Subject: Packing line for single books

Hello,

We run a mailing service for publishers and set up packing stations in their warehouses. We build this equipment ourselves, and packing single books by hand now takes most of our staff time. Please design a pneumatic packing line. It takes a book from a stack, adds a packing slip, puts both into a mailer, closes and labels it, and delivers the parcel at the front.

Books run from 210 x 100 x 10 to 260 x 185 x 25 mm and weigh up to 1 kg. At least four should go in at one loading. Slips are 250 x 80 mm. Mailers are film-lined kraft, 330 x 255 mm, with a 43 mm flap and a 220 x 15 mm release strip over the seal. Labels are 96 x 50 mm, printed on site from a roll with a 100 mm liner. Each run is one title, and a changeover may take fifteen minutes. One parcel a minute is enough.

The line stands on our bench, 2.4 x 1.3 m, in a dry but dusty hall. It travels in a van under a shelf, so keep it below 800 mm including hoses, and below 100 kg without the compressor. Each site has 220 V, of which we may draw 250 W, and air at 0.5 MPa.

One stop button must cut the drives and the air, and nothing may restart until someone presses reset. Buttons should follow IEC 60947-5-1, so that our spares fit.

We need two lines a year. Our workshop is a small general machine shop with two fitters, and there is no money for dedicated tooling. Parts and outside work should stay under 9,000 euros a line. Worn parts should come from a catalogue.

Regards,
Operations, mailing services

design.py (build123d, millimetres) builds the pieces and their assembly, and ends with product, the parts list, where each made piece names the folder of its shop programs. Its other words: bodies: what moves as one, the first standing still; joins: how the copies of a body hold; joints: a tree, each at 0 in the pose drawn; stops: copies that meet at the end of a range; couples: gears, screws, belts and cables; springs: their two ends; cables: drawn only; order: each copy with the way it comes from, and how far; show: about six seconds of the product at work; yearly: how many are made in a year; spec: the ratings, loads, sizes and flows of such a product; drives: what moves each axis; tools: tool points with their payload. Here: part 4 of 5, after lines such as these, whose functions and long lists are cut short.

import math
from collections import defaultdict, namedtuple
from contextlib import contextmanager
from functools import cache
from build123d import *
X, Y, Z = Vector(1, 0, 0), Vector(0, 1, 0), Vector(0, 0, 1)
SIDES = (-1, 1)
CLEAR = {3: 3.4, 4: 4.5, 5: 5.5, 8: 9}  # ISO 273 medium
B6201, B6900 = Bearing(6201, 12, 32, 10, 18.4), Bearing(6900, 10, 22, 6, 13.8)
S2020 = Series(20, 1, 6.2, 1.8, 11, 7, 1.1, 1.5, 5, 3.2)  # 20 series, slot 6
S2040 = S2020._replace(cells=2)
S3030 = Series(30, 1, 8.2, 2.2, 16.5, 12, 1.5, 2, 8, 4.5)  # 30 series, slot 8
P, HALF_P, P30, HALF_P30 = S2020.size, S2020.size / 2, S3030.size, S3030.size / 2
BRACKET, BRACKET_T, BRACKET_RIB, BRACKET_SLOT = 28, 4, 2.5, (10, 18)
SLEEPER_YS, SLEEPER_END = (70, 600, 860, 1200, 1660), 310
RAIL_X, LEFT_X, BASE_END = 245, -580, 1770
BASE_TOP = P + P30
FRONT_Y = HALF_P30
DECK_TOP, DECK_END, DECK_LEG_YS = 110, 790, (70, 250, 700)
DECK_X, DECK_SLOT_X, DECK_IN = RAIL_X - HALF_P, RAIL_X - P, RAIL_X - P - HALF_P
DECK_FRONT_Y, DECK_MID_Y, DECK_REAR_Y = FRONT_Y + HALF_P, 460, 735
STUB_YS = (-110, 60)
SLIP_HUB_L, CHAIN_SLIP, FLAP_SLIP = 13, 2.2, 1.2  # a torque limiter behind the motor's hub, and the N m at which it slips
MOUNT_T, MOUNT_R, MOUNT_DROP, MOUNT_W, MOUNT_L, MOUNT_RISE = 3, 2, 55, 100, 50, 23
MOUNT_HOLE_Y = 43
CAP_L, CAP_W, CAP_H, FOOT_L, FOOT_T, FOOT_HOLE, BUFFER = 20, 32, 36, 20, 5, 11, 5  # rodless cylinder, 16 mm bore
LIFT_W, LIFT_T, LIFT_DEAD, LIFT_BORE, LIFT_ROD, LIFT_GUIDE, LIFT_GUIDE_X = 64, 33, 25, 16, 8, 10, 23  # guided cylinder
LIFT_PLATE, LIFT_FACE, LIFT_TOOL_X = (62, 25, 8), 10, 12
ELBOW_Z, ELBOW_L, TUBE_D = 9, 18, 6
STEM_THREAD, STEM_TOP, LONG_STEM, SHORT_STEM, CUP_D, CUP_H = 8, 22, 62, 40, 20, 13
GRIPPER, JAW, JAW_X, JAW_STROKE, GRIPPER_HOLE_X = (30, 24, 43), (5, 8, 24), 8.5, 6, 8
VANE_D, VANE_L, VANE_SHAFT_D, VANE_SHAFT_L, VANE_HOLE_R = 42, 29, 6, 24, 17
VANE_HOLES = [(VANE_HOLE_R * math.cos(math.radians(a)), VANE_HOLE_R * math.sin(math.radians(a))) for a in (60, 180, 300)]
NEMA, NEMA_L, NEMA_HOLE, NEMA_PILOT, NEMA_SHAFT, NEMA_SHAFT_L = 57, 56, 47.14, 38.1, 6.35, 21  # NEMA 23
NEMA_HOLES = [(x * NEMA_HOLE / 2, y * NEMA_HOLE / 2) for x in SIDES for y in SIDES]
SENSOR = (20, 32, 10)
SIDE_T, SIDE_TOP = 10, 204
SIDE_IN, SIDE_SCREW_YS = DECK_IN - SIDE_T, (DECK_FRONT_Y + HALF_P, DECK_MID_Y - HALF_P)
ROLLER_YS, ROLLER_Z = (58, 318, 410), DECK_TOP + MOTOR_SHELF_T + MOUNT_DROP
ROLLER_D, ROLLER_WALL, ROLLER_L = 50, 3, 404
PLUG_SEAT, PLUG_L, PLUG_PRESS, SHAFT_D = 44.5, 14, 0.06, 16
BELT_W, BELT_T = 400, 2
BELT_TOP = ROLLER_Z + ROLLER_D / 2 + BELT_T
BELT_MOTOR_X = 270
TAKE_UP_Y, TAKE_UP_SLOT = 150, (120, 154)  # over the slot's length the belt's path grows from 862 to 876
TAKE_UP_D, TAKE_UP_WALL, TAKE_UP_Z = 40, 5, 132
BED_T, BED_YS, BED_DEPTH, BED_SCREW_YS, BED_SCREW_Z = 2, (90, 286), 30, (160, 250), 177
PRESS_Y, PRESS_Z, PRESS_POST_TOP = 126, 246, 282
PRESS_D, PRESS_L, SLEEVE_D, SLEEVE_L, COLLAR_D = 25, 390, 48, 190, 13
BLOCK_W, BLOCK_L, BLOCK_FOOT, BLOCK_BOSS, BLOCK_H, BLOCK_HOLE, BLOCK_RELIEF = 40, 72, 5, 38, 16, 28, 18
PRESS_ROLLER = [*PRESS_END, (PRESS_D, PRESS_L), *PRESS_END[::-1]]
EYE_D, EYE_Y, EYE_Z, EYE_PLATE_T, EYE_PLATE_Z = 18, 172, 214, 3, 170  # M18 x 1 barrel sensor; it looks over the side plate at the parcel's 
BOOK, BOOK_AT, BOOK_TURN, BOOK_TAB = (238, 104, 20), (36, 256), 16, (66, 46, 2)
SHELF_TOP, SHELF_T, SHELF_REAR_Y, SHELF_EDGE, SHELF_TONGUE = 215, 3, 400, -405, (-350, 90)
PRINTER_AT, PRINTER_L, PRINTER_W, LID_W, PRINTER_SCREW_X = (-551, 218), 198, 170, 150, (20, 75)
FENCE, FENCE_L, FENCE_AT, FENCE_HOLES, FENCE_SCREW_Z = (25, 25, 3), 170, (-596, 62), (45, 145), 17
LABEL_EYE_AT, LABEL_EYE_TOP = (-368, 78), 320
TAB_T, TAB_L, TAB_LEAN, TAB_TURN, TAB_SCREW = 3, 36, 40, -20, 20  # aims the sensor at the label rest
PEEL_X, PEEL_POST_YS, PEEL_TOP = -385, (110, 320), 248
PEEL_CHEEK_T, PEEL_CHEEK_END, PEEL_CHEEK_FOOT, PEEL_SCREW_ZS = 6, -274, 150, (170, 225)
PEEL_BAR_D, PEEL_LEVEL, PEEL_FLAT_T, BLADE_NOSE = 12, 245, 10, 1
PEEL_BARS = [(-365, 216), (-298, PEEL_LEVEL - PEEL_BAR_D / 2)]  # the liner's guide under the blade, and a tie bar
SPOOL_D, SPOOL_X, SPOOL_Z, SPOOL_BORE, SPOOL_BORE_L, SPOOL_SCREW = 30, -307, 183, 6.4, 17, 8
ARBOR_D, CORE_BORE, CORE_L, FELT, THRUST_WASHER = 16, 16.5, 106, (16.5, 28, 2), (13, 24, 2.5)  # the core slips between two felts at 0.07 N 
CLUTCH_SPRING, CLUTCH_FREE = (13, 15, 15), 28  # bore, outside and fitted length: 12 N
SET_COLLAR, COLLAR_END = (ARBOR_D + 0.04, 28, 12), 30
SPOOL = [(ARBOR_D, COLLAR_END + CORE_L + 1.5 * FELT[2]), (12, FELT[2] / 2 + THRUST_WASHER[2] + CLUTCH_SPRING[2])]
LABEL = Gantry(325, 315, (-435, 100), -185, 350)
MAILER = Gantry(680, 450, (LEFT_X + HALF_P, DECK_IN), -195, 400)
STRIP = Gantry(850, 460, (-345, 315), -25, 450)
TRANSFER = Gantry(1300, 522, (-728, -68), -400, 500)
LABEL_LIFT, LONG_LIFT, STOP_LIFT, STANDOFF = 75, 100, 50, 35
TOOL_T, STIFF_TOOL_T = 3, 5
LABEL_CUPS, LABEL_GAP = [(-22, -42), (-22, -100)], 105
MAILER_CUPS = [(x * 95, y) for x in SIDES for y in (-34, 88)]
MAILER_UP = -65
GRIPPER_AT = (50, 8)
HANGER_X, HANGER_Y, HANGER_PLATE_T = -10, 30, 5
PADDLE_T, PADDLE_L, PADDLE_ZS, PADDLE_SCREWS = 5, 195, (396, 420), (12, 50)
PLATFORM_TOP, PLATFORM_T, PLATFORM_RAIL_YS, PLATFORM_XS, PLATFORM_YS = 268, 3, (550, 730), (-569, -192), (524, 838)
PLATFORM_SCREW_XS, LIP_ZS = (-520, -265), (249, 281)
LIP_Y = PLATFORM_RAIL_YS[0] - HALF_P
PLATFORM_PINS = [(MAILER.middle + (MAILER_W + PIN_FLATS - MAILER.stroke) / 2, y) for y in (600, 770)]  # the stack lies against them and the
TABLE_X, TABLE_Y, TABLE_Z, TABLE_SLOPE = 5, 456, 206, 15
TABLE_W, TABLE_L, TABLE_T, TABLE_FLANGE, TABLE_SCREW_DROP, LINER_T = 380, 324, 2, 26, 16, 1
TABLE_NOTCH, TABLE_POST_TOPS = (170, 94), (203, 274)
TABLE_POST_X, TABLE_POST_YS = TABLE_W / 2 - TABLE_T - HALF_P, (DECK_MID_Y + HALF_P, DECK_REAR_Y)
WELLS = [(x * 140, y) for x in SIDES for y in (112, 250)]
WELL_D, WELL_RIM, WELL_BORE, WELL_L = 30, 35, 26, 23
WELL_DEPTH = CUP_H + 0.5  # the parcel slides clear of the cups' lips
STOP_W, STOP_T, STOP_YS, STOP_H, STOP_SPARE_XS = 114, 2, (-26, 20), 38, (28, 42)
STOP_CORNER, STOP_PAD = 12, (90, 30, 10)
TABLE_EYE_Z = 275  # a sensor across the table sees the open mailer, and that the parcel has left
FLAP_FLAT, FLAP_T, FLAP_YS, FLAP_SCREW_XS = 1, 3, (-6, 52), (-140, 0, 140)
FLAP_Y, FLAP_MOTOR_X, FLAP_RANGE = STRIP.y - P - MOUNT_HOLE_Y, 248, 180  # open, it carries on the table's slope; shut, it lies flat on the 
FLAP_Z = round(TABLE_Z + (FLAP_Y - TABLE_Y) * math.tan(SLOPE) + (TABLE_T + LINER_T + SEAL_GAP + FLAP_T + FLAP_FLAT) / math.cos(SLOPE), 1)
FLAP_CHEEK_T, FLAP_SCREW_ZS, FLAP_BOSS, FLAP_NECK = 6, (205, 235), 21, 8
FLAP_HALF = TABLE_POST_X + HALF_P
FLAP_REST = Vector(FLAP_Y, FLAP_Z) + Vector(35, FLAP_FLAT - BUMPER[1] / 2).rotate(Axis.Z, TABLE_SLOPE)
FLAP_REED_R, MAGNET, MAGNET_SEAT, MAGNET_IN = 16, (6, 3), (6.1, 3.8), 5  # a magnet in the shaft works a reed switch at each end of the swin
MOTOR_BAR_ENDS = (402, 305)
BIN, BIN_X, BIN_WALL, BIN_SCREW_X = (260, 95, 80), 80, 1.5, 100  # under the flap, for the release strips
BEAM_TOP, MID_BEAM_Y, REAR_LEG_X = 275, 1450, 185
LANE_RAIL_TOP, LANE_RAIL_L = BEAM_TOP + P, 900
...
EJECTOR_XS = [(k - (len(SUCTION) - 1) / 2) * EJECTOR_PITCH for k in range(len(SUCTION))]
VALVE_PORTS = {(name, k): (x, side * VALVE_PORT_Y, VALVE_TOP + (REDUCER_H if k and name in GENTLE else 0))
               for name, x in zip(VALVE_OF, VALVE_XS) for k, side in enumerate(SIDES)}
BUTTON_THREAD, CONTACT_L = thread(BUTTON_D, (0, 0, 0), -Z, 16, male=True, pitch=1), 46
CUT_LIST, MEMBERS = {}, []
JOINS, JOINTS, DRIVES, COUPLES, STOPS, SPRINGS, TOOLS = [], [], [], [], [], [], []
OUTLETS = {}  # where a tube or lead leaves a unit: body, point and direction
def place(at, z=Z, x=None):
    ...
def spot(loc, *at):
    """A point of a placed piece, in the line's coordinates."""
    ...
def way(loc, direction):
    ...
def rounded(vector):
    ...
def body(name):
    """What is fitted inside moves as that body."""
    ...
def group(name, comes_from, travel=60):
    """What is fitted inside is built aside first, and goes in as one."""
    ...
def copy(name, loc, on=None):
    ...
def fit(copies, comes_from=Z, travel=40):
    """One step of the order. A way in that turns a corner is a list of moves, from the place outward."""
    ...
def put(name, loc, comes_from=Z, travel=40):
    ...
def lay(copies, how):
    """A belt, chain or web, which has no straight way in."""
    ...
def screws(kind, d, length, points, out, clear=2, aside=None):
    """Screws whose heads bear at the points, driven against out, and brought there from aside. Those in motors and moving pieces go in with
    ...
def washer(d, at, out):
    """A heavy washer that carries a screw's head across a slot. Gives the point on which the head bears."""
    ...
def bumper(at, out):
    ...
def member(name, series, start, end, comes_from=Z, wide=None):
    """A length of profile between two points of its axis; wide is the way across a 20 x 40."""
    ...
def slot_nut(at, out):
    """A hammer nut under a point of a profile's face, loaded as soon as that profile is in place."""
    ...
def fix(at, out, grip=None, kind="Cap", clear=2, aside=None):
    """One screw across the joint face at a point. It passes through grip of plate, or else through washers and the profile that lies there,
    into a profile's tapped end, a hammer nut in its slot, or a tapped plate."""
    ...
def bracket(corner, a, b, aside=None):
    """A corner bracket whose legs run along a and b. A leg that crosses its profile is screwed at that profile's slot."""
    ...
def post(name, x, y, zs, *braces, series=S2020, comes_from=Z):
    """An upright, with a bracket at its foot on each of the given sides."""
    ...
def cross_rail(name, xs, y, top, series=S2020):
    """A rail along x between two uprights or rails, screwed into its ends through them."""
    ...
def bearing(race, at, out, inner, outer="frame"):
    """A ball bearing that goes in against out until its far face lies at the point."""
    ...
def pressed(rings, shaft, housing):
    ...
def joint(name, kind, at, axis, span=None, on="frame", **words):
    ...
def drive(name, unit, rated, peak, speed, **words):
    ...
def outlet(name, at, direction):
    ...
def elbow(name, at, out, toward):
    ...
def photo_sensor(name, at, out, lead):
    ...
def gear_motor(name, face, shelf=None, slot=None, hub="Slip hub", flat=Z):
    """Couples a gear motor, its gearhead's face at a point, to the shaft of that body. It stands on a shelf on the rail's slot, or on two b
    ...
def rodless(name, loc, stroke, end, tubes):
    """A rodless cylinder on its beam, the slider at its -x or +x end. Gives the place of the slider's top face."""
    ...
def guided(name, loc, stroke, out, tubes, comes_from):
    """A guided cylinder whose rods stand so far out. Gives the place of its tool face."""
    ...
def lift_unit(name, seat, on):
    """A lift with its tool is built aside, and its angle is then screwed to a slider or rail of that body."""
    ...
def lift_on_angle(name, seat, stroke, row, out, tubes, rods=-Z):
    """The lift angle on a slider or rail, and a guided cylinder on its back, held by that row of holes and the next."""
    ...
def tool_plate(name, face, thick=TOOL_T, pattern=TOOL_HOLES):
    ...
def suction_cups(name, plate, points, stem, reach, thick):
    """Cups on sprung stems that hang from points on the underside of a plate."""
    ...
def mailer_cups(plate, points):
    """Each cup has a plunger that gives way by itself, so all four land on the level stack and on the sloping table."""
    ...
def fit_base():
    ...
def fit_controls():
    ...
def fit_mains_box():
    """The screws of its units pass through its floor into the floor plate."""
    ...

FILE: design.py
def fit_deck():
    under, middle = DECK_TOP - P, DECK_TOP - HALF_P
    for side, name in zip(SIDES, ("Left deck rail", "Right deck rail")):
        for y in DECK_LEG_YS:
            post("Deck leg", side * RAIL_X, y, (BASE_TOP, under), -Y)
        member(name, S2040, (side * DECK_X, FRONT_Y + side * -HALF_P, middle), (side * DECK_X, DECK_END, middle), wide=X)
        for y in DECK_LEG_YS:
            fix((side * RAIL_X, y, under), Z)
    cross_rail("Deck middle rail", about(2 * DECK_IN), DECK_MID_Y, DECK_TOP, S2040)
    cross_rail("Deck rear rail", about(2 * DECK_IN), DECK_REAR_Y, DECK_TOP)
    back = Vector(BIN_X, DECK_REAR_Y + HALF_P, middle)
    put("Waste bin", Pos(back), Z, BIN[2] + P)
    for side in SIDES:
        fix(back + X * (side * BIN_SCREW_X), Y, BRACKET_T, "Button")
    post("Front middle post", -SIDE_IN, FRONT_Y, (BASE_TOP, SHELF_TOP), X)
    member("Deck front rail", S2040, (HALF_P - SIDE_IN, DECK_FRONT_Y, middle), (DECK_IN, DECK_FRONT_Y, middle), wide=Y)
    fix((HALF_P - SIDE_IN, FRONT_Y, middle), -X)
    for cell in cell_centres(S2040):
        fix((DECK_IN, DECK_FRONT_Y + cell, middle), X)


def fit_stop():
    seat = place((TABLE_X, TABLE_POST_YS[0], DECK_TOP), Z, -X)
    with lift_unit("table stop", seat, "frame"):
        face = lift_on_angle("table stop", seat, STOP_LIFT, 0, STOP_LIFT, (X, X), rods=Z) * Rot(0, 0, 180)
        with body("table stop"):
            blade = tool_plate("Stop blade", face, STOP_T)
            JOINS.append([put("Stop pad", face * place((0, STOP_YS[1], STOP_H - STOP_PAD[1] / 2), Y, X), Y), blade, "glue"])


def fit_flap():
    """The flap, its cheeks and the table's rear posts go in as one."""
    axis = Vector(TABLE_X, FLAP_Y, FLAP_Z)
    loc = Pos(axis) * Rot(TABLE_SLOPE, 0, 0)
    up = way(loc, Z)
    with group("flap", Z, 90):
        with body("flap"):
            shaft = put("Flap shaft", place(axis - X * (FLAP_HALF + B6900.width), X, up))
            JOINS.append([put("Magnet", loc * Pos(MAGNET_IN - FLAP_HALF, 0, COLLAR_D / 2 - MAGNET_SEAT[1]), up), shaft, "glue"])
            leaf = put("Flap plate", loc * Pos(0, 0, FLAP_FLAT), up)
            screws("Countersunk", 3, 10, [spot(loc, x, 0, FLAP_FLAT + FLAP_T) for x in FLAP_SCREW_XS], up)
        for side, hand in zip(SIDES, ("left", "right")):
            out, face = X * side, TABLE_X + side * FLAP_HALF
            rings = bearing(B6900, (face, FLAP_Y, FLAP_Z), out, "flap")
            with group(f"{hand} flap cheek", out):
                post("Table rear post", TABLE_X + side * TABLE_POST_X, DECK_REAR_Y, (DECK_TOP, TABLE_POST_TOPS[1]))
                pressed(rings, shaft, put("Flap cheek", place((face + (side - 1) * FLAP_CHEEK_T / 2, 0, 0), X, Y), out))
                for z in FLAP_SCREW_ZS:
                    fix((face, DECK_REAR_Y, z), out, FLAP_CHEEK_T)
                rest = bumper((face, FLAP_REST.X, FLAP_REST.Y), -out)
                for k, z in enumerate(about(2 * FLAP_REED_R, FLAP_Z) if side < 0 else ()):
                    put("Reed switch", place((face, FLAP_Y, z), X, Y), X, 8)
                    outlet(("flap", "reed", k), (face + 2, FLAP_Y + 11, z), Y)
    for side in SIDES:
        bracket((TABLE_X + side * (TABLE_POST_X - HALF_P), DECK_REAR_Y, DECK_TOP), -X * side, Z)
    STOPS.append({"joint": "flap", "at": 0, "between": [leaf, rest]})
    joint("flap", "hinge", axis, X, (0, FLAP_RANGE))


def fit_table():
    for side in SIDES:
        post("Table front post", TABLE_X + side * TABLE_POST_X, TABLE_POST_YS[0], (DECK_TOP, TABLE_POST_TOPS[0]), -X * side)
    loc = Pos(TABLE_X, TABLE_Y, TABLE_Z) * Rot(TABLE_SLOPE, 0, 0)
    up = way(loc, Z)
    with group("table", up, 80):
        table = put("Table", loc)
        for name in ("Left table liner", "Table liner", "Seal liner", "Right table liner"):
            JOINS.append([put(name, loc * Pos(0, 0, TABLE_T), up), table, "glue"])
        for k, (x, y) in enumerate(WELLS):
            well = loc * Pos(x, y, TABLE_T + LINER_T - WELL_L)
            JOINS.append([put("Cup well", well, up), table, "glue"])
            put("Suction cup", well * Pos(0, 0, WELL_L - WELL_DEPTH), up)
            elbow(("table", k), well.position, -up, X * -math.copysign(1, x))
    for side in SIDES:
        for y in TABLE_SCREW_YS:
            fix(spot(loc, side * (TABLE_W / 2 - TABLE_T), y, -TABLE_SCREW_DROP), X * side, TABLE_T, "Button")


def fit_conveyor():
    names = ("tail roller", "middle roller", "belt drive")
    axes = [Vector(0, y, ROLLER_Z) for y in ROLLER_YS]
    heels = [(Vector(side * SIDE_IN, y, DECK_TOP), -X * side) for side in SIDES for y in SIDE_SCREW_YS]
    for heel, inward in heels:
        put("Corner bracket", place(heel, Z, inward))
        fix(heel + inward * BRACKET_SLOT[1], Z, BRACKET_T)
    with group("conveyor", Z, 110):
        plates, tubes, plugs = [put("Side plate", place((-DECK_IN, 0, 0), X, Y))], [], []
        for name, axis in zip(names, axes):
            rings = bearing(B6201, axis - X * SIDE_IN, -X, name)
            with group(name, X), body(name):
                tubes.append(put("Roller tube", place(axis - X * (ROLLER_L / 2), X)))
                ends = [put("Drive plug" if (name, side) == ("belt drive", 1) else "Idler plug", place(axis + X * (side * (ROLLER_L / 2 - PLUG_L)), X * side), X * side) for side in SIDES]
            JOINS.extend([plug, tubes[-1], "press"] for plug in ends)
            pressed(rings, ends[0], plates[0])
            plugs.append(ends[1])
            joint(name, "hinge", axis, X)
        take_up = Vector(0, TAKE_UP_Y, TAKE_UP_Z)
        with group("tension roller", X):
            axle = put("Tension axle", place(take_up - X * SIDE_IN, X))
            with body("tension roller"):
                jockey = put("Tension tube", place(take_up - X * (ROLLER_L / 2), X), X, 2 * SIDE_IN)
            for side in SIDES:
                pressed(bearing(B6201, take_up + X * (side * (ROLLER_L / 2 - B6201.width)), X * side, "frame", "tension roller"), axle, jockey)
        screws("Button", 5, 20, [washer(5, take_up - X * DECK_IN, -X)], -X)
        with group("slider bed", Z):
            bed = put("Slider bed", Pos(0, 0, BELT_TOP - BELT_T))
            JOINS.extend([put("Clinch nut", place((side * (SIDE_IN - BED_T), y, BED_SCREW_Z), -X * side), -X * side), bed, "press"] for side in SIDES for y in BED_SCREW_YS)
        screws("Button", 4, 16, [(-DECK_IN, y, BED_SCREW_Z) for y in BED_SCREW_YS], -X)
        belt = put("Belt", Location(), X, BELT_W + 40)
        plates.append(put("Side plate", place((SIDE_IN, 0, 0), X, Y), X))
        screws("Button", 4, 16, [(DECK_IN, y, BED_SCREW_Z) for y in BED_SCREW_YS], X)
        screws("Button", 5, 20, [washer(5, take_up + X * DECK_IN, X)], X)
        for name, axis, plug in zip(names, axes, plugs):
            pressed(bearing(B6201, axis + X * SIDE_IN, X, name), plug, plates[1])
    joint("tension roller", "hinge", take_up, X)  # each end of its axle is set in its slot to tension and track the belt, and drawn clamped
    for name, tube in (*zip(names[:2], tubes), ("tension roller", jockey)):
        COUPLES.append({"follows": name, "drive": "belt drive", "between": [tube, tubes[2]], "belt": belt})
    for heel, inward in heels:
        at = heel + Z * BRACKET_SLOT[1]
        screws("Button", 5, 20, [at - inward * SIDE_T], -inward)
        put("Nut M5", place(at + inward * BRACKET_T, inward), inward)
    drive("belt drive", gear_motor("belt drive", axes[2] + X * BELT_MOTOR_X, "Motor shelf", RAIL_X, "Coupling hub"), 2.4, 2.7, 260, brake=True)


def fit_press_roller():
    axis = Vector(0, PRESS_Y, PRESS_Z)
    for side in SIDES:
        post("Press post", side * RAIL_X, PRESS_Y, (DECK_TOP, PRESS_POST_TOP), -Y)
    with group("press roller", Z, 80):
        with body("press roller"):
            roller = put("Press roller", place(axis - X * (length_of(PRESS_ROLLER) / 2), X))
            JOINS.append([put("Press sleeve", place(axis, X), X, PRESS_L), roller, "press"])
        for side in SIDES:
            rings = bearing(B6900, axis + X * (side * (DECK_X - BLOCK_H)), X * side, "press roller")
            pressed(rings, roller, put("Bearing block", place(axis + X * (side * DECK_X), -X * side), X * side))
    for side in SIDES:
        for z in about(2 * BLOCK_HOLE):
            fix(axis + (side * DECK_X, 0, z), -X * side, BLOCK_FOOT, clear=P30)
    joint("press roller", "hinge", axis, X)  # the parcel turns it; its blocks are set to the parcel's height in the posts' slots
    seat, eye = Vector(RAIL_X + HALF_P, PRESS_Y, EYE_PLATE_Z), Vector(RAIL_X + HALF_P, EYE_Y, EYE_Z)
    with group("belt sensor", X):
        put("Barrel sensor", place(eye - X * HALF_P, X))
        put("Sensor nut", place(eye + X * EYE_PLATE_T, X), -X)
        put("Sensor plate", place(seat, X, Y), -X)
        put("Sensor nut", place(eye, -X), -X)
    fix(seat, X, EYE_PLATE_T)
    outlet("belt sensor", eye + X * (58 - HALF_P), X)


def fit_liner_core(seat):
    """From the arbor's collar outward: felt, core, felt, washer and spring, held by a thumb screw."""
    stack, at = [], seat
    with body("liner spool"):
        for name, length in (("Felt washer", FELT[2]), ("Liner core", CORE_L), ("Felt washer", FELT[2]), ("Thrust washer", THRUST_WASHER[2]), ("Clutch spring", CLUTCH_SPRING[2])):
            stack.append(copy(name, at, "liner core" if name == "Liner core" else None))
            fit(stack[-1:], -Y, length_of(SPOOL))
            at *= Pos(0, 0, length)
        put("Thumb screw", place(washer(5, at.position, -Y), -Y), -Y, 12)
    SPRINGS.append({"copy": stack[-1], "from": ["liner spool", rounded(spot(at, 0, 0, -CLUTCH_SPRING[2]))], "to": ["liner spool", rounded(at.position)]})
    joint("liner core", "hinge", seat.position, Y, on="liner spool", holds_by=[stack[2], stack[1]])


def fit_peeler():
    front, rear = PEEL_POST_YS[0] + HALF_P + PEEL_CHEEK_T, PEEL_POST_YS[1] - HALF_P
    for y, side in zip(PEEL_POST_YS, SIDES):
        post("Peeler post", PEEL_X, y, (2 * P, PEEL_TOP), -Y * side)
    motor = place((SPOOL_X, rear, SPOOL_Z), -Y, X)
    joint("liner spool", "hinge", motor.position, Y)
    with group("peeler", Z, 110):
        put("Peeler motor cheek", place((0, rear, 0), -Y, X))
        unit = [copy("Stepper", motor), copy("Stepper shaft", motor, "liner spool")]
        fit(unit, Y)
        screws("Cap", 4, 12, [spot(motor, x, y, PEEL_CHEEK_T) for x, y in NEMA_HOLES], -Y)
        with body("liner spool"):
            seat = motor * Pos(0, 0, PEEL_CHEEK_T + 1)
            put("Liner spool", seat, -Y)
            screws("Set", 4, 5, [spot(seat, NEMA_SHAFT / 2 + 5, 0, SPOOL_SCREW)], X)
            put("Set collar", seat * Pos(0, 0, COLLAR_END - SET_COLLAR[2]), -Y, length_of(SPOOL))
            screws("Set", 5, 6, [spot(seat, SET_COLLAR[1] / 2, 0, COLLAR_END - SET_COLLAR[2] / 2)], X)
        fit([*(copy("Peel bar", place((x, front, z), Y)) for x, z in PEEL_BARS), *(copy(name, Pos(0, front, PEEL_LEVEL)) for name in ("Peel blade", "Label rest"))], -Y)
        screws("Cap", 5, 12, [(x, rear, z) for x, z in PEEL_TIES], Y)
        put("Peeler front cheek", place((0, front, 0), -Y, X), -Y)
        screws("Cap", 5, 12, [(x, front - PEEL_CHEEK_T, z) for x, z in PEEL_TIES], -Y)
        fit_liner_core(seat * Pos(0, 0, COLLAR_END))
    for y, side in zip(PEEL_POST_YS, SIDES):
        for z in PEEL_SCREW_ZS:
            fix((PEEL_X, y - side * HALF_P, z), -Y * side, PEEL_CHEEK_T)
    drive("liner spool", unit, 0.6, 0.9, 360)
    outlet("liner spool", spot(motor, 0, -NEMA / 2, 10 - NEMA_L), -Z)


def fit_printer():
    post("Front left post", LEFT_X, FRONT_Y, (BASE_TOP, SHELF_TOP), X)
    member("Stub rail", S2020, *((LEFT_X + P, y, DECK_TOP - HALF_P) for y in STUB_YS), X)
    bracket((LEFT_X + HALF_P, FRONT_Y, DECK_TOP), X, Z)
    post("Shelf left post", LEFT_X, SHELF_REAR_Y, (BASE_TOP, SHELF_TOP), -Y)
    post("Shelf right post", -RAIL_X, SHELF_REAR_Y, (DECK_TOP, SHELF_TOP), Y)
    cross_rail("Shelf front rail", (LEFT_X + HALF_P, -DECK_IN), FRONT_Y, SHELF_TOP)
    cross_rail("Shelf rear rail", (LEFT_X + HALF_P, -RAIL_X - HALF_P), SHELF_REAR_Y, SHELF_TOP)
    top = SHELF_TOP + SHELF_T
    printer = Pos(*PRINTER_AT, top)
    with group("printer shelf", Z):
        put("Printer shelf", Pos(0, 0, SHELF_TOP))
        fit([copy(name, printer) for name in ("Printer base", "Printer lid", "Printer window", "Printer fascia")])
        screws("Cap", 4, 10, [(x, y, SHELF_TOP) for x, y in PRINTER_SCREWS], -Z)
        put("Printer fence", Pos(FENCE_AT[0] + FENCE_L / 2, FENCE_AT[1], top))
        screws("Cap", 4, 10, [(x, y, top + FENCE[2]) for x, y in FENCE_SCREWS], Z)
        fit([copy("Nut M4", place((x, y, SHELF_TOP), -Z)) for x, y in FENCE_SCREWS], -Z)
        jack = Vector(FENCE_AT[0] + HALF_P, FENCE_AT[1], top + FENCE_SCREW_Z)
        with group("fence screw", -Y):
            screws("Cap", 5, 35, [jack - Y * 26], -Y)
            put("Nut M5", place(jack, -Y), Y)
        put("Nut M5", place(jack + Y * FENCE[2], Y), Y, 10)
        post("Label sensor post", *LABEL_EYE_AT, (top, LABEL_EYE_TOP))
        fix((*LABEL_EYE_AT, top), -Z, SHELF_T)
        tab = Pos(*LABEL_EYE_AT, LABEL_EYE_TOP) * Rot(0, 0, TAB_TURN)
        put("Sensor tab", tab)
        fix(tab.position, Z, TAB_T)
        eye, look = tab * place(TAB_SEAT, TAB_FACE, TAB_WAY), way(tab, TAB_FACE)
        put("Photo sensor", eye, look)
        screws("Cap", 5, 20, [spot(eye, 0, 0, SENSOR[2])], look)
        put("Nut M5", eye * place((0, 0, -TAB_T), -Z), -look)
        outlet("label sensor", spot(eye, SENSOR[1] / 2, 0, SENSOR[2] / 2), way(eye, X))
    for x, y in SHELF_SCREWS:
        fix((x, y, SHELF_TOP), Z, SHELF_T, "Button")
    outlet("printer", spot(printer, -PRINTER_L / 2, 40, 25), -X)


def fit_platform_frame():
    for y, side in zip(PLATFORM_RAIL_YS, SIDES):
        post("Platform left post", LEFT_X, y, (BASE_TOP, PLATFORM_TOP), Y * side)
        post("Platform right post", -DECK_SLOT_X, y, (DECK_TOP, PLATFORM_TOP), Y)
        cross_rail("Platform rail", (LEFT_X + HALF_P, -DECK_X), y, PLATFORM_TOP)


def fit_rear_frame():
    under, left, right = BEAM_TOP - P30, FEED.x - MAGAZINE_X, REAR_LEG_X + HALF_P30
    for name, y, xs, legs in (("Front lane beam", SLEEPER_YS[3], (ALIGNER_X - ALIGNER_PLATE[0], right), (-RAIL_X, REAR_LEG_X)),
                              ("Middle lane beam", MID_BEAM_Y, (left, LEFT_RAIL[0] + P), (LEFT_X, -RAIL_X)),
                              ("Rear lane beam", SLEEPER_YS[4], (left, right), (LEFT_X, -RAIL_X, REAR_LEG_X))):
        for x in legs:
            if x == REAR_LEG_X:
                post("Long leg", x, y, (P, under), -X, series=S3030)
            else:
                post("Short leg", x, y, (BASE_TOP, under), -Y, series=S3030)
        member(name, S3030, *((x, y, under + HALF_P30) for x in xs))
        for x in legs:
            side = X if x == legs[0] else -X
            bracket(Vector(x, y, under) + side * HALF_P30, side, -Z)


def fit_lane_plate(lane, x):
    plate = put(f"{lane.name} {'outer' if abs(x) == LANE_OUTER else 'inner'} plate", place((lane.x + x - LANE_T / 2, 0, 0), X, Y), X, LANE_MOTOR - x)
    for y in lane.beams:
        bracket((lane.x + x + LANE_T / 2, y, BEAM_TOP), X, Z)
    return plate

def fit_lane(lane, pusher, carrier):
    """A lane is built from left to right: plates, shafts and sprockets are threaded on one after another."""
    names = [f"{pusher} idler", f"{pusher} drive"]
    axes = [Vector(lane.x, y, CHAIN_Z) for y in shaft_ys(lane)]
    plate, shafts, sprockets = fit_lane_plate(lane, -LANE_OUTER), [], []
    fit_lane_plate(lane, -LANE_INNER)
    left = lane.x - GUIDE_X
    put("Lane ledge", place((left, sum(LEDGE_YS) / 2, lane.top), -Z, Y), X)
    screws("Cap", 5, 12, [(left + LEDGE[2], y, lane.top - LEDGE_SCREW_DROP) for y in LEDGE_SCREW_YS], X)
    peg = Vector(left, lane.drive_y - PEG_BEFORE, PEG_Z)
    put("Tension peg", place(peg, X), X)  # set in its slot, and drawn clamped
    screws("Button", 8, 25, [washer(8, peg - X * LANE_T, -X)], -X)
    for name, axis, piece in zip(names, axes, ("Idler shaft", "Drive shaft")):
        rings = bearing(B6201, axis - X * (LANE_W / 2 - LANE_T), -X, name)
        with body(name):
            shafts.append(put(piece, place(axis - X * (LANE_W / 2), X), X, 100))
            sprockets.append(put("Sprocket", place(axis, X), X, LANE_MOTOR))
            screws("Set", 5, 6, [axis + (SPROCKET_SCREW, 0, SPROCKET_HUB[0] / 2)], Z)
        pressed(rings, shafts[-1], plate)
        joint(name, "hinge", axis, X)
    chain = copy(f"{lane.name} chain", place(axes[0], X, Y))
    lay([chain], "threaded")
    at, face = Vector(lane.x, lane.carriage, CHAIN_Z), lane.x + GUIDE_X
    with group(f"{pusher} guide", X, LANE_MOTOR):
        put(f"{lane.name} inner plate", place((face, 0, 0), X, Y))
        fit([copy(f"{lane.name} guide rail", place((face, lane.rail[0], CHAIN_Z), -X, Y)), copy(f"{lane.name} guide block", place(at + X * GUIDE_X, -X, Y), pusher)], -X)
        screws("Cap", 3, 10, [(face - GUIDE_SEAT, lane.rail[0] + y, CHAIN_Z) for y in guide_holes(lane) if abs(lane.rail[0] + y - lane.carriage) > CARRIER_L / 2], -X)
        for k, y in enumerate(limit_ys(lane)):
            photo_sensor((pusher, "limit", k), (face, y, CHAIN_Z - LIMIT_DROP), -X, -Z)
        bumpers = [bumper((face, y, CHAIN_Z - BUMPER_DROP), -X) for y in bumper_ys(lane)]
        with body(pusher):
            with group(f"{pusher} carrier", -X):
                tool = put(carrier, place(at))
                JOINS.extend([put("Clinch nut", place(at + (x, y, CARRIER_Z), -Z), -Z), tool, "press"] for x, y in SHOE_SCREWS if lane is MAIN)
            screws("Cap", 3, 6, [at + (GUIDE_X - RUNNER[2] - CARRIER_T, y * RUNNER_HOLE, z * RUNNER_HOLE) for y in SIDES for z in SIDES], -X)
    for y in lane.beams:
        bracket((face + LANE_T, y, BEAM_TOP), X, Z)
    with body(pusher):
        clamp, top = put("Chain clamp", place(at + Z * (CARRIER_Z - CLAMP_GAP - CHAIN_CLAMP[2])), [-Z * 12, -X * 35, Y * CARRIER_L, Z * 60]), CARRIER_Z + CARRIER_T
        if lane is FEED:
            put("Feed wedge", place(at + Z * top))
        screws("Cap", 4, 20 if lane is FEED else 12, [at + (side * CLAMP_SCREW_X, 0, top + (WEDGE_SEAT if lane is FEED else 0)) for side in SIDES], Z)
        if lane is MAIN:
            fit([copy("Shoe spacer", place(at + (x, y, top))) for x, y in SHOE_SCREWS])
            put("Pusher shoe", place(at + Z * (top + SHOE_SPACER[2])))
            screws("Cap", 4, 25, [at + (x, y, top + SHOE_SPACER[2] + SHOE_T) for x, y in SHOE_SCREWS], Z)
    plate = fit_lane_plate(lane, LANE_OUTER)
    for name, axis, shaft in zip(names, axes, shafts):
        pressed(bearing(B6201, axis + X * (LANE_W / 2 - LANE_T), X, name), shaft, plate)
    joint(pusher, "slide", at + X * (GUIDE_X - GUIDE_H / 2), Y, lane.range)
    STOPS.extend({"joint": pusher, "at": end, "between": [tool, sleeve]} for end, sleeve in zip(lane.range, bumpers))
    COUPLES.append({"follows": names[1], "drive": pusher, "ratio": round(-math.degrees(1 / CHAIN_R), 3), "between": [sprockets[1], clamp], "belt": chain})
    COUPLES.append({"follows": names[0], "drive": names[1], "between": sprockets, "belt": chain})
    TOOLS.append({"on": tool, "at": rounded(at + Z * top), "payload_kg": 1})


def fit_lanes():
    fit_lane(FEED, "book feed", "Feed carrier")
    edge = FEED.x + LANE_W / 2
    put("Bridge plate", Pos(edge, 0, 0))
    screws("Cap", 5, 12, [(edge + BRIDGE_T, y, BRIDGE_SCREW_Z) for y in BRIDGE_SCREW_YS], X)
    fit_magazine()
    fit_lane(MAIN, "book pusher", "Book pusher")
    chute, slope = put("Chute", Pos(MAIN.x, 0, CHUTE_SEAT)), Pos(MAIN.x, CHUTE_YS[0], CHUTE_SEAT) * Rot(CHUTE_SLOPE, 0, 0)
    JOINS.append([put("Chute liner", slope * Pos(0, 0, CHUTE_T), way(slope, Z)), chute, "glue"])
    screws("Countersunk", 3, 8, [(MAIN.x + x, CHUTE_SCREW_Y, CHUTE_SEAT + CHUTE_T) for x in LANE_PLATE_XS[1:3]], Z)
    for name, (x, y) in (("Right lane rail", RIGHT_RAIL), ("Left lane rail", LEFT_RAIL)):
        member(name, S2040, (x, y, BEAM_TOP + HALF_P), (x, y + LANE_RAIL_L, BEAM_TOP + HALF_P), wide=X)
        for beam in MAIN.beams:
            bracket((x + HALF_P * (1 if x < 0 else -1), beam + HALF_P30, BEAM_TOP), Y, -Z)
    for lane, name, shelf, rail in ((FEED, "book feed", "Feed motor shelf", LEFT_RAIL), (MAIN, "book pusher", "Motor shelf", RIGHT_RAIL)):
        unit = gear_motor(f"{name} drive", (lane.x + LANE_MOTOR, lane.drive_y, CHAIN_Z), shelf, rail[0] - HALF_P)
        pull = int(1000 * CHAIN_SLIP / CHAIN_R)
        drive(name, unit, pull, pull, 90, brake=True)  # the slip hub's torque and 43 rpm on the sprocket
    put("Lane cover", Pos(MAIN.x, 0, MAIN.top))
    screws("Button", 5, 10, [(MAIN.x + x, COVER_SCREW_Y, MAIN.top + COVER_T) for x in LANE_PLATE_XS], Z)


def standoffs(face):
    fit([copy("Standoff", face * Pos(*hole)) for hole in TOOL_HOLES], way(face, Z), 10)
    return face * Pos(0, 0, STANDOFF)


def locating_pins(points, z, along):
    """Hexagon spacers, their flats in line, against which a stack is laid."""
    fit([copy("Board spacer", place((x, y, z), Z, along)) for x, y in points], Z, 10)


def fit_slip_tray():
    """At full stroke the empty tray just meets the cups; their sprung holders take up the pad."""
    cross_rail("Tray rail", (LEFT_RAIL[0] + P, RIGHT_RAIL[0] - P), TRAY_LIFT_AT[1], LANE_RAIL_TOP)
    seat = place((*TRAY_LIFT_AT, LANE_RAIL_TOP), Z, -X)
    with lift_unit("slip tray", seat, "frame"):
        face = lift_on_angle("slip tray", seat, TRAY_LIFT, 0, 0, (-X, -X), rods=Z)
    with body("slip tray"):
        face = standoffs(face)
        put("Slip tray", Pos(0, 0, face.position.Z))
        screws("Countersunk", 5, 12, [spot(face, x, y, TRAY_T) for x, y in TOOL_HOLES], Z)
        locating_pins(TRAY_PINS, face.position.Z + TRAY_T, X)


def fit_magazine():
    (front, rear), top = MAGAZINE_YS, MAGAZINE_ZS[1]
    z = top + HALF_P
    for side, hand in zip(SIDES, ("left", "right")):
        x = FEED.x + side * MAGAZINE_X
        for y in MAGAZINE_YS:
            member("Magazine clamp post" if (side, y) == (-1, front) else "Magazine post", S2020, (x, y, MAGAZINE_ZS[0]), (x, y, top), wide=X * side)
            for screw in MAGAZINE_SCREW_ZS:
                fix((x - side * HALF_P, y, screw), X * side)
        member(f"Magazine {hand} rail", S2020, (x, front - HALF_P, z), (x, rear + HALF_P, z))
        for y, inward in zip(MAGAZINE_YS, (Y, -Y)):
            bracket(Vector(x, y, top) + inward * HALF_P, inward, -Z)
    for y, out in ((front - P, -Y), (rear + P, Y)):
        member("Magazine beam", S2020, *((x, y, z) for x in MAGAZINE_BEAM))
        for side in SIDES:
            fix(Vector(FEED.x + side * MAGAZINE_X, y, z) - out * HALF_P, out)
    for side in SIDES:
        bracket((FEED.x + side * LANE_W / 2, rear + HALF_P, z), -X * side, -Y)
    put("Backstop", Pos(FEED.x, 0, 0), -Y)
    for side in SIDES:
        fix((FEED.x + side * BACKSTOP_HOLE, rear + P, top), -Z, BACKSTOP_T)
    left, right = about(LANE_W - P, FEED.x)
    with group("left book guide", X):
        post("Left book guide", left, front, (GUIDE_FOOT, LEFT_GUIDE_TOP))
    slot_nut(Vector(left - HALF_P, front, HANDWHEEL_Z), -X)
    CUT_LIST["Magazine clamp post"].holes.add(((HALF_P, 0, HANDWHEEL_Z - MAGAZINE_ZS[0]), rounded(-X), CLEAR[5], P))
    put("Hand wheel", place((left - HALF_P - P, front, HANDWHEEL_Z), -X), -X)
    with group("right book guide", -X):
        post("Right book guide", right, RIGHT_GUIDE_Y, (GUIDE_FOOT, top + P))
    fix((right + HALF_P, RIGHT_GUIDE_Y, z), X)
    face, blocks = front - P - HALF_P, []
    for side in SIDES:
        x = FEED.x + side * GATE_STEM_X
        blocks.append(put("Gate block", place((x, face, z), -Y, X), -Y))
        for hole in about(2 * GATE_BLOCK_HOLE, x):
            fix((hole, face, z), -Y, GATE_BLOCK[2], "Button")
    feet = [Vector(x, face - GATE_STEM_Y, GATE_Z + GATE[2]) for x in about(2 * GATE_STEM_X, FEED.x)]
    with body("gate"):
        stems = [put("Gate stem", place(at), Z, GATE_STEM_L) for at in feet]
        knobs = [put("Gate knob", place(at + Z * GATE_STEM_L)) for at in feet]
        gate = put("Gate", place((FEED.x, face + P - GATE_SETBACK, GATE_Z), Z, -X), -Z, 20)
        screws("Countersunk", 4, 10, [at - Z * GATE[2] for at in feet], -Z)
    thumbs = [put("Thumb screw", place((at.X, at.Y - GATE_STEM_D / 2 - 10, z), -Y), -Y) for at in feet]
    joint("gate", "slide", feet[0], Z, (-GATE_RANGE, GATE_RANGE), holds_by=[thumbs[0], stems[0]])
    STOPS.extend([{"joint": "gate", "at": -GATE_RANGE, "between": [knobs[0], blocks[0]]}, {"joint": "gate", "at": GATE_RANGE, "between": [gate, "Magazine beam-1"]}])


def fit_aligner():
    x, y, top = ALIGNER_X - lift_row(1.5), SLEEPER_YS[3], ALIGNER_POST_TOP + ALIGNER_PLATE[2]
    member("Aligner post", S2040, (x, y, BEAM_TOP), (x, y, ALIGNER_POST_TOP), wide=X)
    bracket((x + P, y, BEAM_TOP), X, Z)
    put("Aligner plate", Pos(x, y, ALIGNER_POST_TOP))
    for cell in cell_centres(S2040):
        fix((x + cell, y, ALIGNER_POST_TOP), Z, ALIGNER_PLATE[2], "Countersunk")
    face = guided("aligner", place((ALIGNER_X, y, top + LIFT_T / 2), X, -Y), LABEL_LIFT, 0, (Y, Y), Z)
    for u, v in ALIGNER_HOLES:
        put("Cap screw M5x12", place((x + u, y + v, ALIGNER_POST_TOP), -Z), [-Z * P, Y * (3 * v)])
    with body("aligner"):
        put("Aligner blade", place(face.position - Z * LIFT_TOOL_X, Z, -Y), X)
        screws("Cap", 5, 10, [spot(face, u, v, ALIGNER_BLADE[2]) for u, v in TOOL_HOLES], X)


def stand_mast(name, at):
    """A rod on a stud, in a profile's end or slot."""
    screws("Set", 5, 12, [Vector(at) + Z * 6.5], Z)
    put(name, place(at))


def fit_hold_down():
    left = LEFT_RAIL[0]
    post("Transfer right post", left - HALF_P, TRANSFER.y, (LANE_RAIL_TOP, TRANSFER.top - P), Y)
    loc = place((left, SWING_Y, SWING_Z), X, Y)
    with group("vane actuator", Z, 110):
        put("Actuator plate", loc)
        unit = [copy("Vane actuator", loc), copy("Vane shaft", loc, "hold-down")]
        fit(unit, -X)
        screws("Cap", 4, 12, [spot(loc, x, y, SWING_PLATE_T) for x, y in VANE_HOLES], X)
        for k, port in enumerate(VANE_PORTS):
            elbow(("hold-down", k), spot(loc, port), -X, Z if k else -Z)
    for side in SIDES:
        fix((left, TRANSFER.y, SWING_Z + side * LIFT_TOOL_X), X, SWING_PLATE_T)
    hub = place(spot(loc, 0, 0, SWING_HUB_GAP), X)
    seat = Vector(LANE_POST_X - HALF_P, SWING_Y, SWING_Z)
    end, root = seat - X * (BLOCK_H + SWING_PIVOT[0][1]), Vector(SWING_FINGER_X, SWING_Y - HALF_P, SWING_Z)
    with group("swing bar", X):
        with body("hold-down"):
            member("Swing bar", S2020, spot(hub, 0, 0, length_of(SWING_HUB) - SWING_SOCKET[1]), end)
            CUT_LIST["Swing bar"].holes.add(((HALF_P, 0, SWING_SOCKET[1] / 2), rounded(-X), SWING_PIN[0], P))
            head = put("Swing hub", hub, -X)
            pin = put("Spring pin", place(spot(hub, -SWING_PIN[1] / 2, 0, SWING_PIN_Z)))
            JOINS.extend([pin, piece, "press"] for piece in (head, "Swing bar-1"))
            member("Swing finger", S2020, root, root - Y * SWING_FINGER_L, -Y)
            fix(root, Y)
            bracket(root + X * HALF_P, X, -Y)
            tip = root - Y * (SWING_FINGER_L - HALF_P) - Z * HALF_P
            slot_nut(tip, -Z)
            put("Rubber pad", place(tip, -Z), -Z)
            pivot = put("Swing pivot", place(end, X), X)
            fix(end, X, length_of(SWING_PIVOT))
        pressed(bearing(B6900, seat - X * BLOCK_H, X, "hold-down"), pivot, put("Bearing block", place(seat, -X), X))
    with body("hold-down"):
        screws("Set", 4, 5, [spot(hub, VANE_SHAFT_D / 2 + 5, 0, SWING_NECK_SCREW)], Z)
    with group("swing post", X):
        post("Swing post", LANE_POST_X, SWING_Y, (LANE_RAIL_TOP, SWING_POST_TOP))
    bracket((LANE_POST_X, SWING_Y + HALF_P, LANE_RAIL_TOP), Y, Z)
    for z in about(2 * BLOCK_HOLE):
        fix(seat + Z * z, -X, BLOCK_FOOT, "Button")
    joint("hold-down", "hinge", loc.position, X, SWING_RANGE)
    drive("hold-down", unit, 0.5, 0.6, 90)
    for k, y in enumerate(SENSOR_POSTS):
        post("Sensor post", LANE_POST_X, y, (LANE_RAIL_TOP, SENSOR_POST_TOP), -Y)
        root = Vector(LANE_POST_X + HALF_P, y, LANE_EYE_Z)
        eye = place(root - Y * STRAP_REACH, -X, -Z)
        with group(f"lane sensor {k + 1}", X):
            put("Sensor strap", place(root, X, -Y))
            put("Photo sensor", eye, -X)
            screws("Cap", 5, 20, [spot(eye, 0, 0, SENSOR[2])], -X)
            put("Nut M5", place(spot(eye, 0, 0, -STRAP_T), X), X)
        fix(root, X, STRAP_T)
        outlet(("lane sensor", k), spot(eye, SENSOR[1] / 2, 0, SENSOR[2] / 2), -Z)
    put("Book fence", place((LANE_POST_X - HALF_P, 0, BOOK_FENCE_Z), -X, Y), -X, 15)
    for y in BOOK_FENCE_SCREW_YS:
        fix((LANE_POST_X - HALF_P, y, BOOK_FENCE_Z), -X, BOOK_FENCE[0], "Countersunk")
    CUT_LIST["Swing post"].taps.add(((0, 0, SWING_POST_TOP - LANE_RAIL_TOP), rounded(-Z)))
    stand_mast("Short mast", (LANE_POST_X, SWING_Y, SWING_POST_TOP))
    foot = Vector(LANE_POST_X + P, LONG_MAST_Y, LANE_RAIL_TOP)
    slot_nut(foot, Z)
    stand_mast("Long mast", foot)


def gantry_beam(name, gantry, *braces):
    """A beam across its posts, with a bracket under it for each (x of the post, side)."""
    member(name, S2020, *((x, gantry.y, gantry.top - HALF_P) for x in gantry.ends))
    for x, side in braces:
        bracket(Vector(x, gantry.y, gantry.top - P) + side * HALF_P, side, -Z)
    return Pos(gantry.middle, gantry.y, gantry.top)


def fit_transfer():
    post("Transfer left post", LEFT_X, TRANSFER.y, (BASE_TOP, TRANSFER.top - P), -Y, Y)
    seat = gantry_beam("Transfer beam", TRANSFER, (LEFT_X, -X), (LEFT_RAIL[0] - HALF_P, X))
    top = rodless("transfer", seat, TRANSFER.stroke, -1, (-Z, X))
    with body("transfer"):
        head = spot(top, HANGER_X, HANGER_Y, 0)
        tool_plate("Hanger plate", top, HANGER_PLATE_T, SLIDER_HOLES)
        member("Hanger", S2040, (head.X, head.Y, PADDLE_ZS[0]), head, Y, wide=X)
        for cell in cell_centres(S2040):
            fix(head + X * cell, Z, HANGER_PLATE_T)
        heel = Vector(head.X + P, head.Y, PADDLE_ZS[0])
        put("Paddle", place(heel, X, Y), X)
        for z in PADDLE_SCREWS:
            fix(heel + Z * z, X, PADDLE_T)


def fit_slip_arm():
    for y, side in zip(SLIP_POST_YS, SIDES):
        post("Slip post", SLIP_X, y, (LANE_RAIL_TOP, SLIP_TOP - P), Y * side)
    member("Slip beam", S2020, *((SLIP_X, y, SLIP_TOP - HALF_P) for y in about(2 * (half_length(LABEL.stroke) + FOOT_L), SLIP_MIDDLE)))
    for y, side in zip(SLIP_POST_YS, SIDES):
        bracket((SLIP_X, y + side * HALF_P, SLIP_TOP - P), Y * side, -Z, X * (3 * P))
    top = rodless("slip traverse", place((SLIP_X, SLIP_MIDDLE, SLIP_TOP), Z, -Y), LABEL.stroke, -1, (Y, Z))
    with body("slip traverse"):
        with group("slip arm", Z):
            arm = put("Slip arm", top)
            suction_cups("slip", arm, [spot(top, at) for at in SLIP_CUPS], "Long cup stem", LONG_STEM, STIFF_TOOL_T)
        screws("Cap", 5, 12, [spot(top, x, y, STIFF_TOOL_T) for x, y in SLIDER_HOLES], Z)


@contextmanager
def suction_head(name, plate, face, cups, thick):
    """A lift's cup plate is built aside. Gives the plate, and the points on its underside from which the cups hang."""
    with body(f"{name} lift"):
        with group(f"{name} head", -Y, 30):
            yield put(plate, face), [spot(face, x, y, thick) for x, y in cups]
        screws("Cap", 5, thick + 7, [spot(face, x, y, thick) for x, y in TOOL_HOLES], -Z)


def fit_label_gantry():
    post("Label post", -RAIL_X, LABEL.y, (DECK_TOP, LABEL.top - P), -Y, Y)
    top = rodless("label traverse", gantry_beam("Label beam", LABEL, (-RAIL_X, -X), (-RAIL_X, X)), LABEL.stroke, -1, (-Z, -X))
    with lift_unit("label lift", top, "label traverse"):
        face = lift_on_angle("label lift", top, LABEL_LIFT, 2, 0, ((Z - X * 0.5).normalized(), Z))
        with suction_head("label", "Label cup plate", face, LABEL_CUPS, TOOL_T) as head:
            suction_cups("label", *head, "Short cup stem", SHORT_STEM, TOOL_T)
    JOINTS[-1]["after"] = {"label traverse": LABEL_GAP}  # its whole stroke is free only between peeler and belt; it works at both ends


def fit_mailer_gantry():
    put("Mailer platform", Pos(0, 0, PLATFORM_TOP))
    for x, y, grip in PLATFORM_SCREWS:
        fix((x, y, PLATFORM_TOP), Z, grip, "Button")
    locating_pins(PLATFORM_PINS, PLATFORM_TOP + PLATFORM_T, Y)
    put("Platform lip", place((0, LIP_Y, 0), -Y, X), -Y)
    for x in PLATFORM_SCREW_XS:
        fix((x, LIP_Y, PLATFORM_TOP - HALF_P), -Y, PLATFORM_T, "Button")
    post("Mailer left post", LEFT_X, MAILER.y, (BASE_TOP, MAILER.top), -Y)
    with group("mailer right post", X):
        post("Mailer right post", DECK_SLOT_X, MAILER.y, (DECK_TOP, MAILER.top))
        photo_sensor("table sensor", (DECK_IN, MAILER.y, TABLE_EYE_Z), -X, -Z)
    bracket((DECK_SLOT_X, MAILER.y - HALF_P, DECK_TOP), -Y, Z)
    seat = gantry_beam("Mailer beam", MAILER, (LEFT_X, X), (DECK_SLOT_X, -X))
    top = rodless("mailer traverse", seat * Rot(0, 0, 180), MAILER.stroke, 1, ((X - Z).normalized(), -X))
    JOINTS[-1]["after"] = {"mailer lift": MAILER_UP}  # the lift's reed switch must see the head up before it traverses
    with lift_unit("mailer lift", top, "mailer traverse"):
        face = lift_on_angle("mailer lift", top, LONG_LIFT, 1, -MAILER_UP, (-X, -X))
        with body("mailer lift"):
            face = standoffs(face)
        with suction_head("mailer", "Mailer cup plate", face, MAILER_CUPS, STIFF_TOOL_T) as head:
            mailer_cups(*head)


def fit_strip_gantry():
    post("Strip left post", -RAIL_X, STRIP.y, (BASE_TOP, STRIP.top - P), Y)
    post("Strip right post", RAIL_X, STRIP.y, (BASE_TOP, STRIP.top - P), -Y, Y)
    top = rodless("strip traverse", gantry_beam("Strip beam", STRIP, (-RAIL_X, -X), (RAIL_X, X)), STRIP.stroke, 1, (-Z, -Z))
    with lift_unit("strip lift", top, "strip traverse"):
        face = lift_on_angle("strip lift", top, LONG_LIFT, 2, 0, (X, X))
        loc = face * Pos(*GRIPPER_AT, TOOL_T)
        with body("strip lift"):
            with group("gripper", -Z):
                put("Gripper plate", face)
                names = ("right jaw", "left jaw")
                case, jaws = copy("Gripper", loc), [copy("Gripper jaw", loc * Pos(side * JAW_X, 0, GRIPPER[2]), name) for side, name in zip(SIDES, names)]
                fit([case, *jaws], -Z)
                screws("Cap", 4, 10, [spot(loc, side * GRIPPER_HOLE_X, 0, -TOOL_T) for side in SIDES], Z)
                for k, port in enumerate(GRIPPER_PORTS):
                    elbow(("gripper", k), spot(loc, port), -Y, Z)
            screws("Cap", 5, 10, [spot(face, x, y, TOOL_T) for x, y in TOOL_HOLES], -Z)
    for side, name, jaw in zip(SIDES, names, jaws):
        joint(name, "slide", spot(loc, side * JAW_X, 0, GRIPPER[2] - 5), way(loc, -X * side), (0, JAW_STROKE), "strip lift")
        drive(name, [case, jaw], 30, 34, 30)
    TOOLS.append({"on": case, "at": rounded(spot(loc, 0, 0, GRIPPER[2] + JAW[2])), "payload_kg": 0.05})


def fit_flap_motor():
    top, (front, rear) = FLAP_Z - MOUNT_DROP, about(2 * MOUNT_HOLE_Y, FLAP_Y)
    post("Motor post", RAIL_X, front, (DECK_TOP, top - P), Y)
    member("Long motor bar", S2020, (DECK_IN, front, top - HALF_P), (MOTOR_BAR_ENDS[0], front, top - HALF_P))
    bracket((RAIL_X + HALF_P, front, top - P), X, -Z)
    member("Short motor bar", S2020, (DECK_IN, rear, top - HALF_P), (MOTOR_BAR_ENDS[1], rear, top - HALF_P), X)
    bracket((RAIL_X, rear + HALF_P, top - P), -Y, -Z)
    unit = gear_motor("flap", (FLAP_MOTOR_X, FLAP_Y, FLAP_Z), flat=Z.rotate(Axis.X, TABLE_SLOPE))
    drive("flap", unit, FLAP_SLIP, FLAP_SLIP, 260, brake=True)  # a reed switch ends each swing, and the hub slips while the motor runs down


def fit_panel():
    face = RAIL_X + HALF_P
    for y in PANEL_POST_YS:
        post("Panel post", RAIL_X, y, (BASE_TOP, PANEL_POST_TOP), Y)
    with group("button panel", X, 70):
        put("Button panel", place((face, 0, 0), X, Y))
        for k, (y, z) in enumerate([*BUTTONS, STOP_BUTTON]):
            head, contacts = ("Push button", "Contact block") if k < len(BUTTONS) else ("Stop button", "Stop contact block")
            put(head, place((face + PANEL_T, y, z), X), X)
            put(contacts, place((face, y, z), -X), -X)
            outlet(("button", k), (face - CONTACT_L, y, z), -X)
    for y in PANEL_POST_YS:
        for z in PANEL_SCREW_ZS:
            fix((face, y, z), X, PANEL_T, "Button")


def lay_work():
    """The label web in the peeler, and a book on the belt."""
    run = (WEB_SAG - WEB_START).normalized()
    liner = copy("Label liner", Pos(0, PRINTER_AT[1], 0))
    lay([liner, copy("Label", place((WEB_START.X, PRINTER_AT[1], WEB_START.Y), Vector(-run.Y, 0, run.X), Vector(run.X, 0, run.Y)))], "threaded")
    loc = Pos(*BOOK_AT, BELT_TOP) * Rot(0, 0, BOOK_TURN)
    with body("book"):
        fit([copy("Sample book", loc), copy("Book tab", loc * Pos(BOOK[0] / 2, 0, BOOK[2] / 2))])
    joint("book", "slide", loc.position, Z, (0, 30), loose=True)


for station in (fit_base, fit_controls, fit_mains_box, fit_deck, fit_peeler, fit_printer, fit_platform_frame, fit_stop, fit_flap, fit_table, fit_conveyor,
                fit_press_roller, fit_label_gantry, fit_mailer_gantry, fit_rear_frame, fit_lanes, fit_slip_tray, fit_aligner, fit_hold_down, fit_transfer,
                fit_slip_arm, fit_strip_gantry, fit_flap_motor, fit_panel, lay_work):
    station()


# ================================================================ Air tubes and wiring
# A station is (body, point) or (body, point, direction). Tubes and leads are tied into looms, each on a strand of its own.
CABLES, STRANDS = [], defaultdict(int)
GREY_LEAD, BLACK_LEAD, EARTH_WIRE = "#a9a9a4 plastic", "black rubber", "#7fb52a plastic"


def clip(at, out, along):
    """Screws a clip to a profile's face. Gives the points before and behind its eye, for a loom that runs that way."""
    loc = place(at, out, along)
    put("Loom clip", loc, out, 10)
    fix(at, out, BRACKET_T, "Button")
    return [spot(loc, LOOM_ALONG + side * P, 0, LOOM_OFF) for side in SIDES]


def tied(at, along):
    """A cable tie round a loom. Gives the points before, in and behind it, for a loom that runs that way."""
    run = Vector(along).normalized()
    lay([copy("Loom tie", place(at, run, Z - run * run.Z))], "tied")
    return [Vector(at) + run * step for step in (-P, 0, P)]


# A loop hangs free between its head and the first clip, and unrolls as the head travels; its points are listed on the frame
LOOMS = {
    "label head": ("label traverse", [(-362, 275, 470), (-358, 335, 422)]),
    "label loop": ("frame", [*tied((-355, 398, 362), (1, 4, -4)), (-305, 425, 300), (-258, 378, 315)]),
    "label": ("frame", [*clip((-RAIL_X, LABEL.y + HALF_P, 250), Y, -Z), (-256, 368, 175), (-290, 440, 145), (-285, 590, 140), (-285, 742, 140), (-285, 860, 150)]),
    "mailer head": ("mailer traverse", [(-483, 730, 580), (-558, 700, 550)]),
    "mailer loop": ("frame", [*tied((-556, 640, 546), (0, -8, -1)), *tied((-575, 552, 521), (-4, -4, -3)), (-620, 540, 492), (-660, 600, 470), (-660, 690, 460), (-625, 738, 430)]),
    "mailer": ("frame", [(-611, 732, 360), *clip((LEFT_X - HALF_P, PLATFORM_RAIL_YS[1], 235), -X, -Z), (-590, 790, 150), (-470, 890, 160)]),
    "strip head": ("strip traverse", [(262, 785, 540), (305, 815, 550)]),
    "strip loop": ("frame", [*tied((328, 895, 540), (1, 12, -3)), *tied((322, 1020, 492), (-1, 9, -4)), (306, 1092, 444), (292, 1045, 406), (264, 915, 372)]),
    "strip": ("frame", [*clip((RAIL_X, STRIP.y + HALF_P, 320), Y, -Z), (205, 935, 250), (110, 1000, 235)]),
    "table": ("frame", [(40, 680, 150), (30, 780, 150), (10, 860, 165)]),
    "lanes": ("frame", [(-285, 1250, 290), (-284, 1238, 238), *clip((-RAIL_X - HALF_P30, SLEEPER_YS[3], 190), -X, -Z), (-275, 1150, 135), (-220, 1060, 205)]),
    "slip": ("frame", [*clip((-RAIL_X, SLEEPER_YS[4] + HALF_P30, 205), Y, -Z), (-285, 1680, 140), (-305, 1450, 160), (-315, 1200, 165), (-235, 1060, 190)]),
    "tray": ("frame", [(-75, 1870, 255), (-70, 1660, 215), (-60, 1200, 215), (-45, 1030, 200)]),
    "left leads": ("frame", [(-300, 980, 90), *clip((-RAIL_X - HALF_P30, 1080, P + HALF_P30), -X, Y), (-280, 1140, 80), (-215, 1165, 110)]),
    "rear leads": ("frame", [(-290, 1560, 170), (-280, 1420, 165), (-200, 1340, 160)]),
    "right side": ("frame", [*clip((RAIL_X + HALF_P30, 500, P + HALF_P30), X, Y), (288, 600, 52), (288, 860, 52), *clip((RAIL_X + HALF_P30, 930, P + HALF_P30), X, Y),
                             (272, 1015, 66), (215, 1080, 85), (150, 1160, 95)]),
}
inputs = iter(INPUT_SOCKETS)


def via(*points, on="frame"):
    return [(on, Vector(p)) for p in points]


def loom(*names):
    """The stations of the next free strand in each of these looms. The strands lie in a spiral about the loom's middle."""
    stations = []
    for name in names:
        on, points = LOOMS[name][0], [Vector(p) for p in LOOMS[name][1]]
        k, across = STRANDS[name], X + Y + Z
        STRANDS[name] += 1
        for before, p, after in zip([points[0], *points], points, [*points[1:], points[-1]]):
            run = (after - before).normalized()
            across = (across - run * across.dot(run)).normalized()
            stations.append((on, p + across.rotate(Axis((0, 0, 0), run), 137.5 * k) * (0.55 * TUBE_D * math.sqrt(k + 0.5))))
    return stations


def cable(d, finish, start, stations, end):
    """Both ends give the direction in which the cable leaves its unit."""
    through = [start, *stations, (*end[:2], -end[2])]
    CABLES.append({"d": d, "finish": finish, "through": [[on, *map(rounded, vectors)] for on, *vectors in through]})


def tube(start, stations, end):
    cable(TUBE_D, TUBE_BLUE, start, stations, end)


def terminal(unit, x, y, z=None, out=Z):
    floor = BOX_FLOOR if unit in MAINS_UNITS.values() else FLOOR_TOP
    return "frame", Vector(unit.x + x, unit.y + y, floor + (z or unit.height)), out


def socket(at):
    return "frame", Vector(BOARD_AT[0] - at[0], BOARD_AT[1] - at[1], FLOOR_TOP + SPACER_H + BOARD[2] + 2), Z


def above(end, high=45):
    return via(end[1] + end[2] * high)


def valve_port(name, k):
    return terminal(MANIFOLD, *VALVE_PORTS[name, k])


def air(name, k, stations):
    """From one port of a cylinder to its valve."""
    tube(OUTLETS[name, k], stations + above(valve_port(name, k), 55 + 15 * k), valve_port(name, k))


def vacuum(name, start, stations):
    """From a tee of a set of cups to their ejector, which its valve feeds with air."""
    feed, suction = (terminal(EJECTORS, EJECTOR_XS[SUCTION.index(name)], side * 14) for side in SIDES)
    tube(start, stations + above(suction, 90), suction)
    link(TUBE_D, TUBE_BLUE, valve_port(name, 1), feed)


def tee(at, trunk, branch, on="frame"):
    """A tee that hangs in its tubes. Gives its three mouths: opposite the trunk, the branch, and the trunk."""
    with body(on):
        put("Tee fitting", place(at, trunk, branch), Y if on == "frame" else Z, 10)
    return [(on, Vector(at) + arm * (TEE_ARM - 2), arm) for arm in (-trunk, branch, trunk)]

def sensor_lead(key, stations, finish=GREY_LEAD):
    end = socket(next(inputs))
    cable(LEAD_D, finish, OUTLETS[key], stations + above(end), end)


def link(d, finish, start, end, rise=35):
    """An arch between two units on the floor plate."""
    middle = (start[1] + end[1]) / 2
    cable(d, finish, start, via((middle.X, middle.Y, max(start[1].Z, end[1].Z) + rise)), end)


def into_box(name, d, finish, start, stations, end, inside=()):
    """From a unit outside, through its gland, to a terminal in the mains box."""
    at, out = GLANDS[name]
    cable(d, finish, start, [*stations, ("frame", at + out * (GLAND_L + 2), -out), ("frame", at - out * (GLAND_THREAD_L + 2), -out), *inside], end)


def pipe_label_gantry():
    foot, branch, trunk = tee((-338, 186, 400), Z, Y, "label lift")
    tube(OUTLETS["label", "cup", 1], [], foot)
    tube(OUTLETS["label", "cup", 0], via((-338, 240, 372), on="label lift"), branch)
    route = ("label head", "label loop", "label")
    vacuum("label", trunk, via((-345, 205, 465), on="label lift") + loom(*route) + via((-190, 1000, 190)))
    air("label lift", 0, via((-384, 252, 385), (-384, 250, 445), on="label traverse") + loom(*route))
    air("label lift", 1, via((-368, 258, 448), on="label traverse") + loom(*route))
    air("label traverse", 0, via((-390, 362, 292), (-315, 378, 298)) + loom("label"))
    air("label traverse", 1, via((-40, 356, 312), (-220, 356, 302)) + loom("label"))
    sensor_lead(("label lift", "reed"), via((-345, 252, 450), on="label traverse") + loom(*route, "left leads"))
    sensor_lead(("label traverse", "reed", 0), via((-355, 309, 296), (-325, 335, 283)) + loom("label", "left leads"))
    sensor_lead(("label traverse", "reed", 1), via((-14, 309, 296), (-50, 340, 286), (-220, 350, 288)) + loom("label", "left leads"))
    sensor_lead("label sensor", via((-365, 105, 368), (-385, 45, 335), (-400, 50, 260), (-345, 45, 235), (-320, 70, 120), (-310, 420, 80)) + loom("left leads"), BLACK_LEAD)
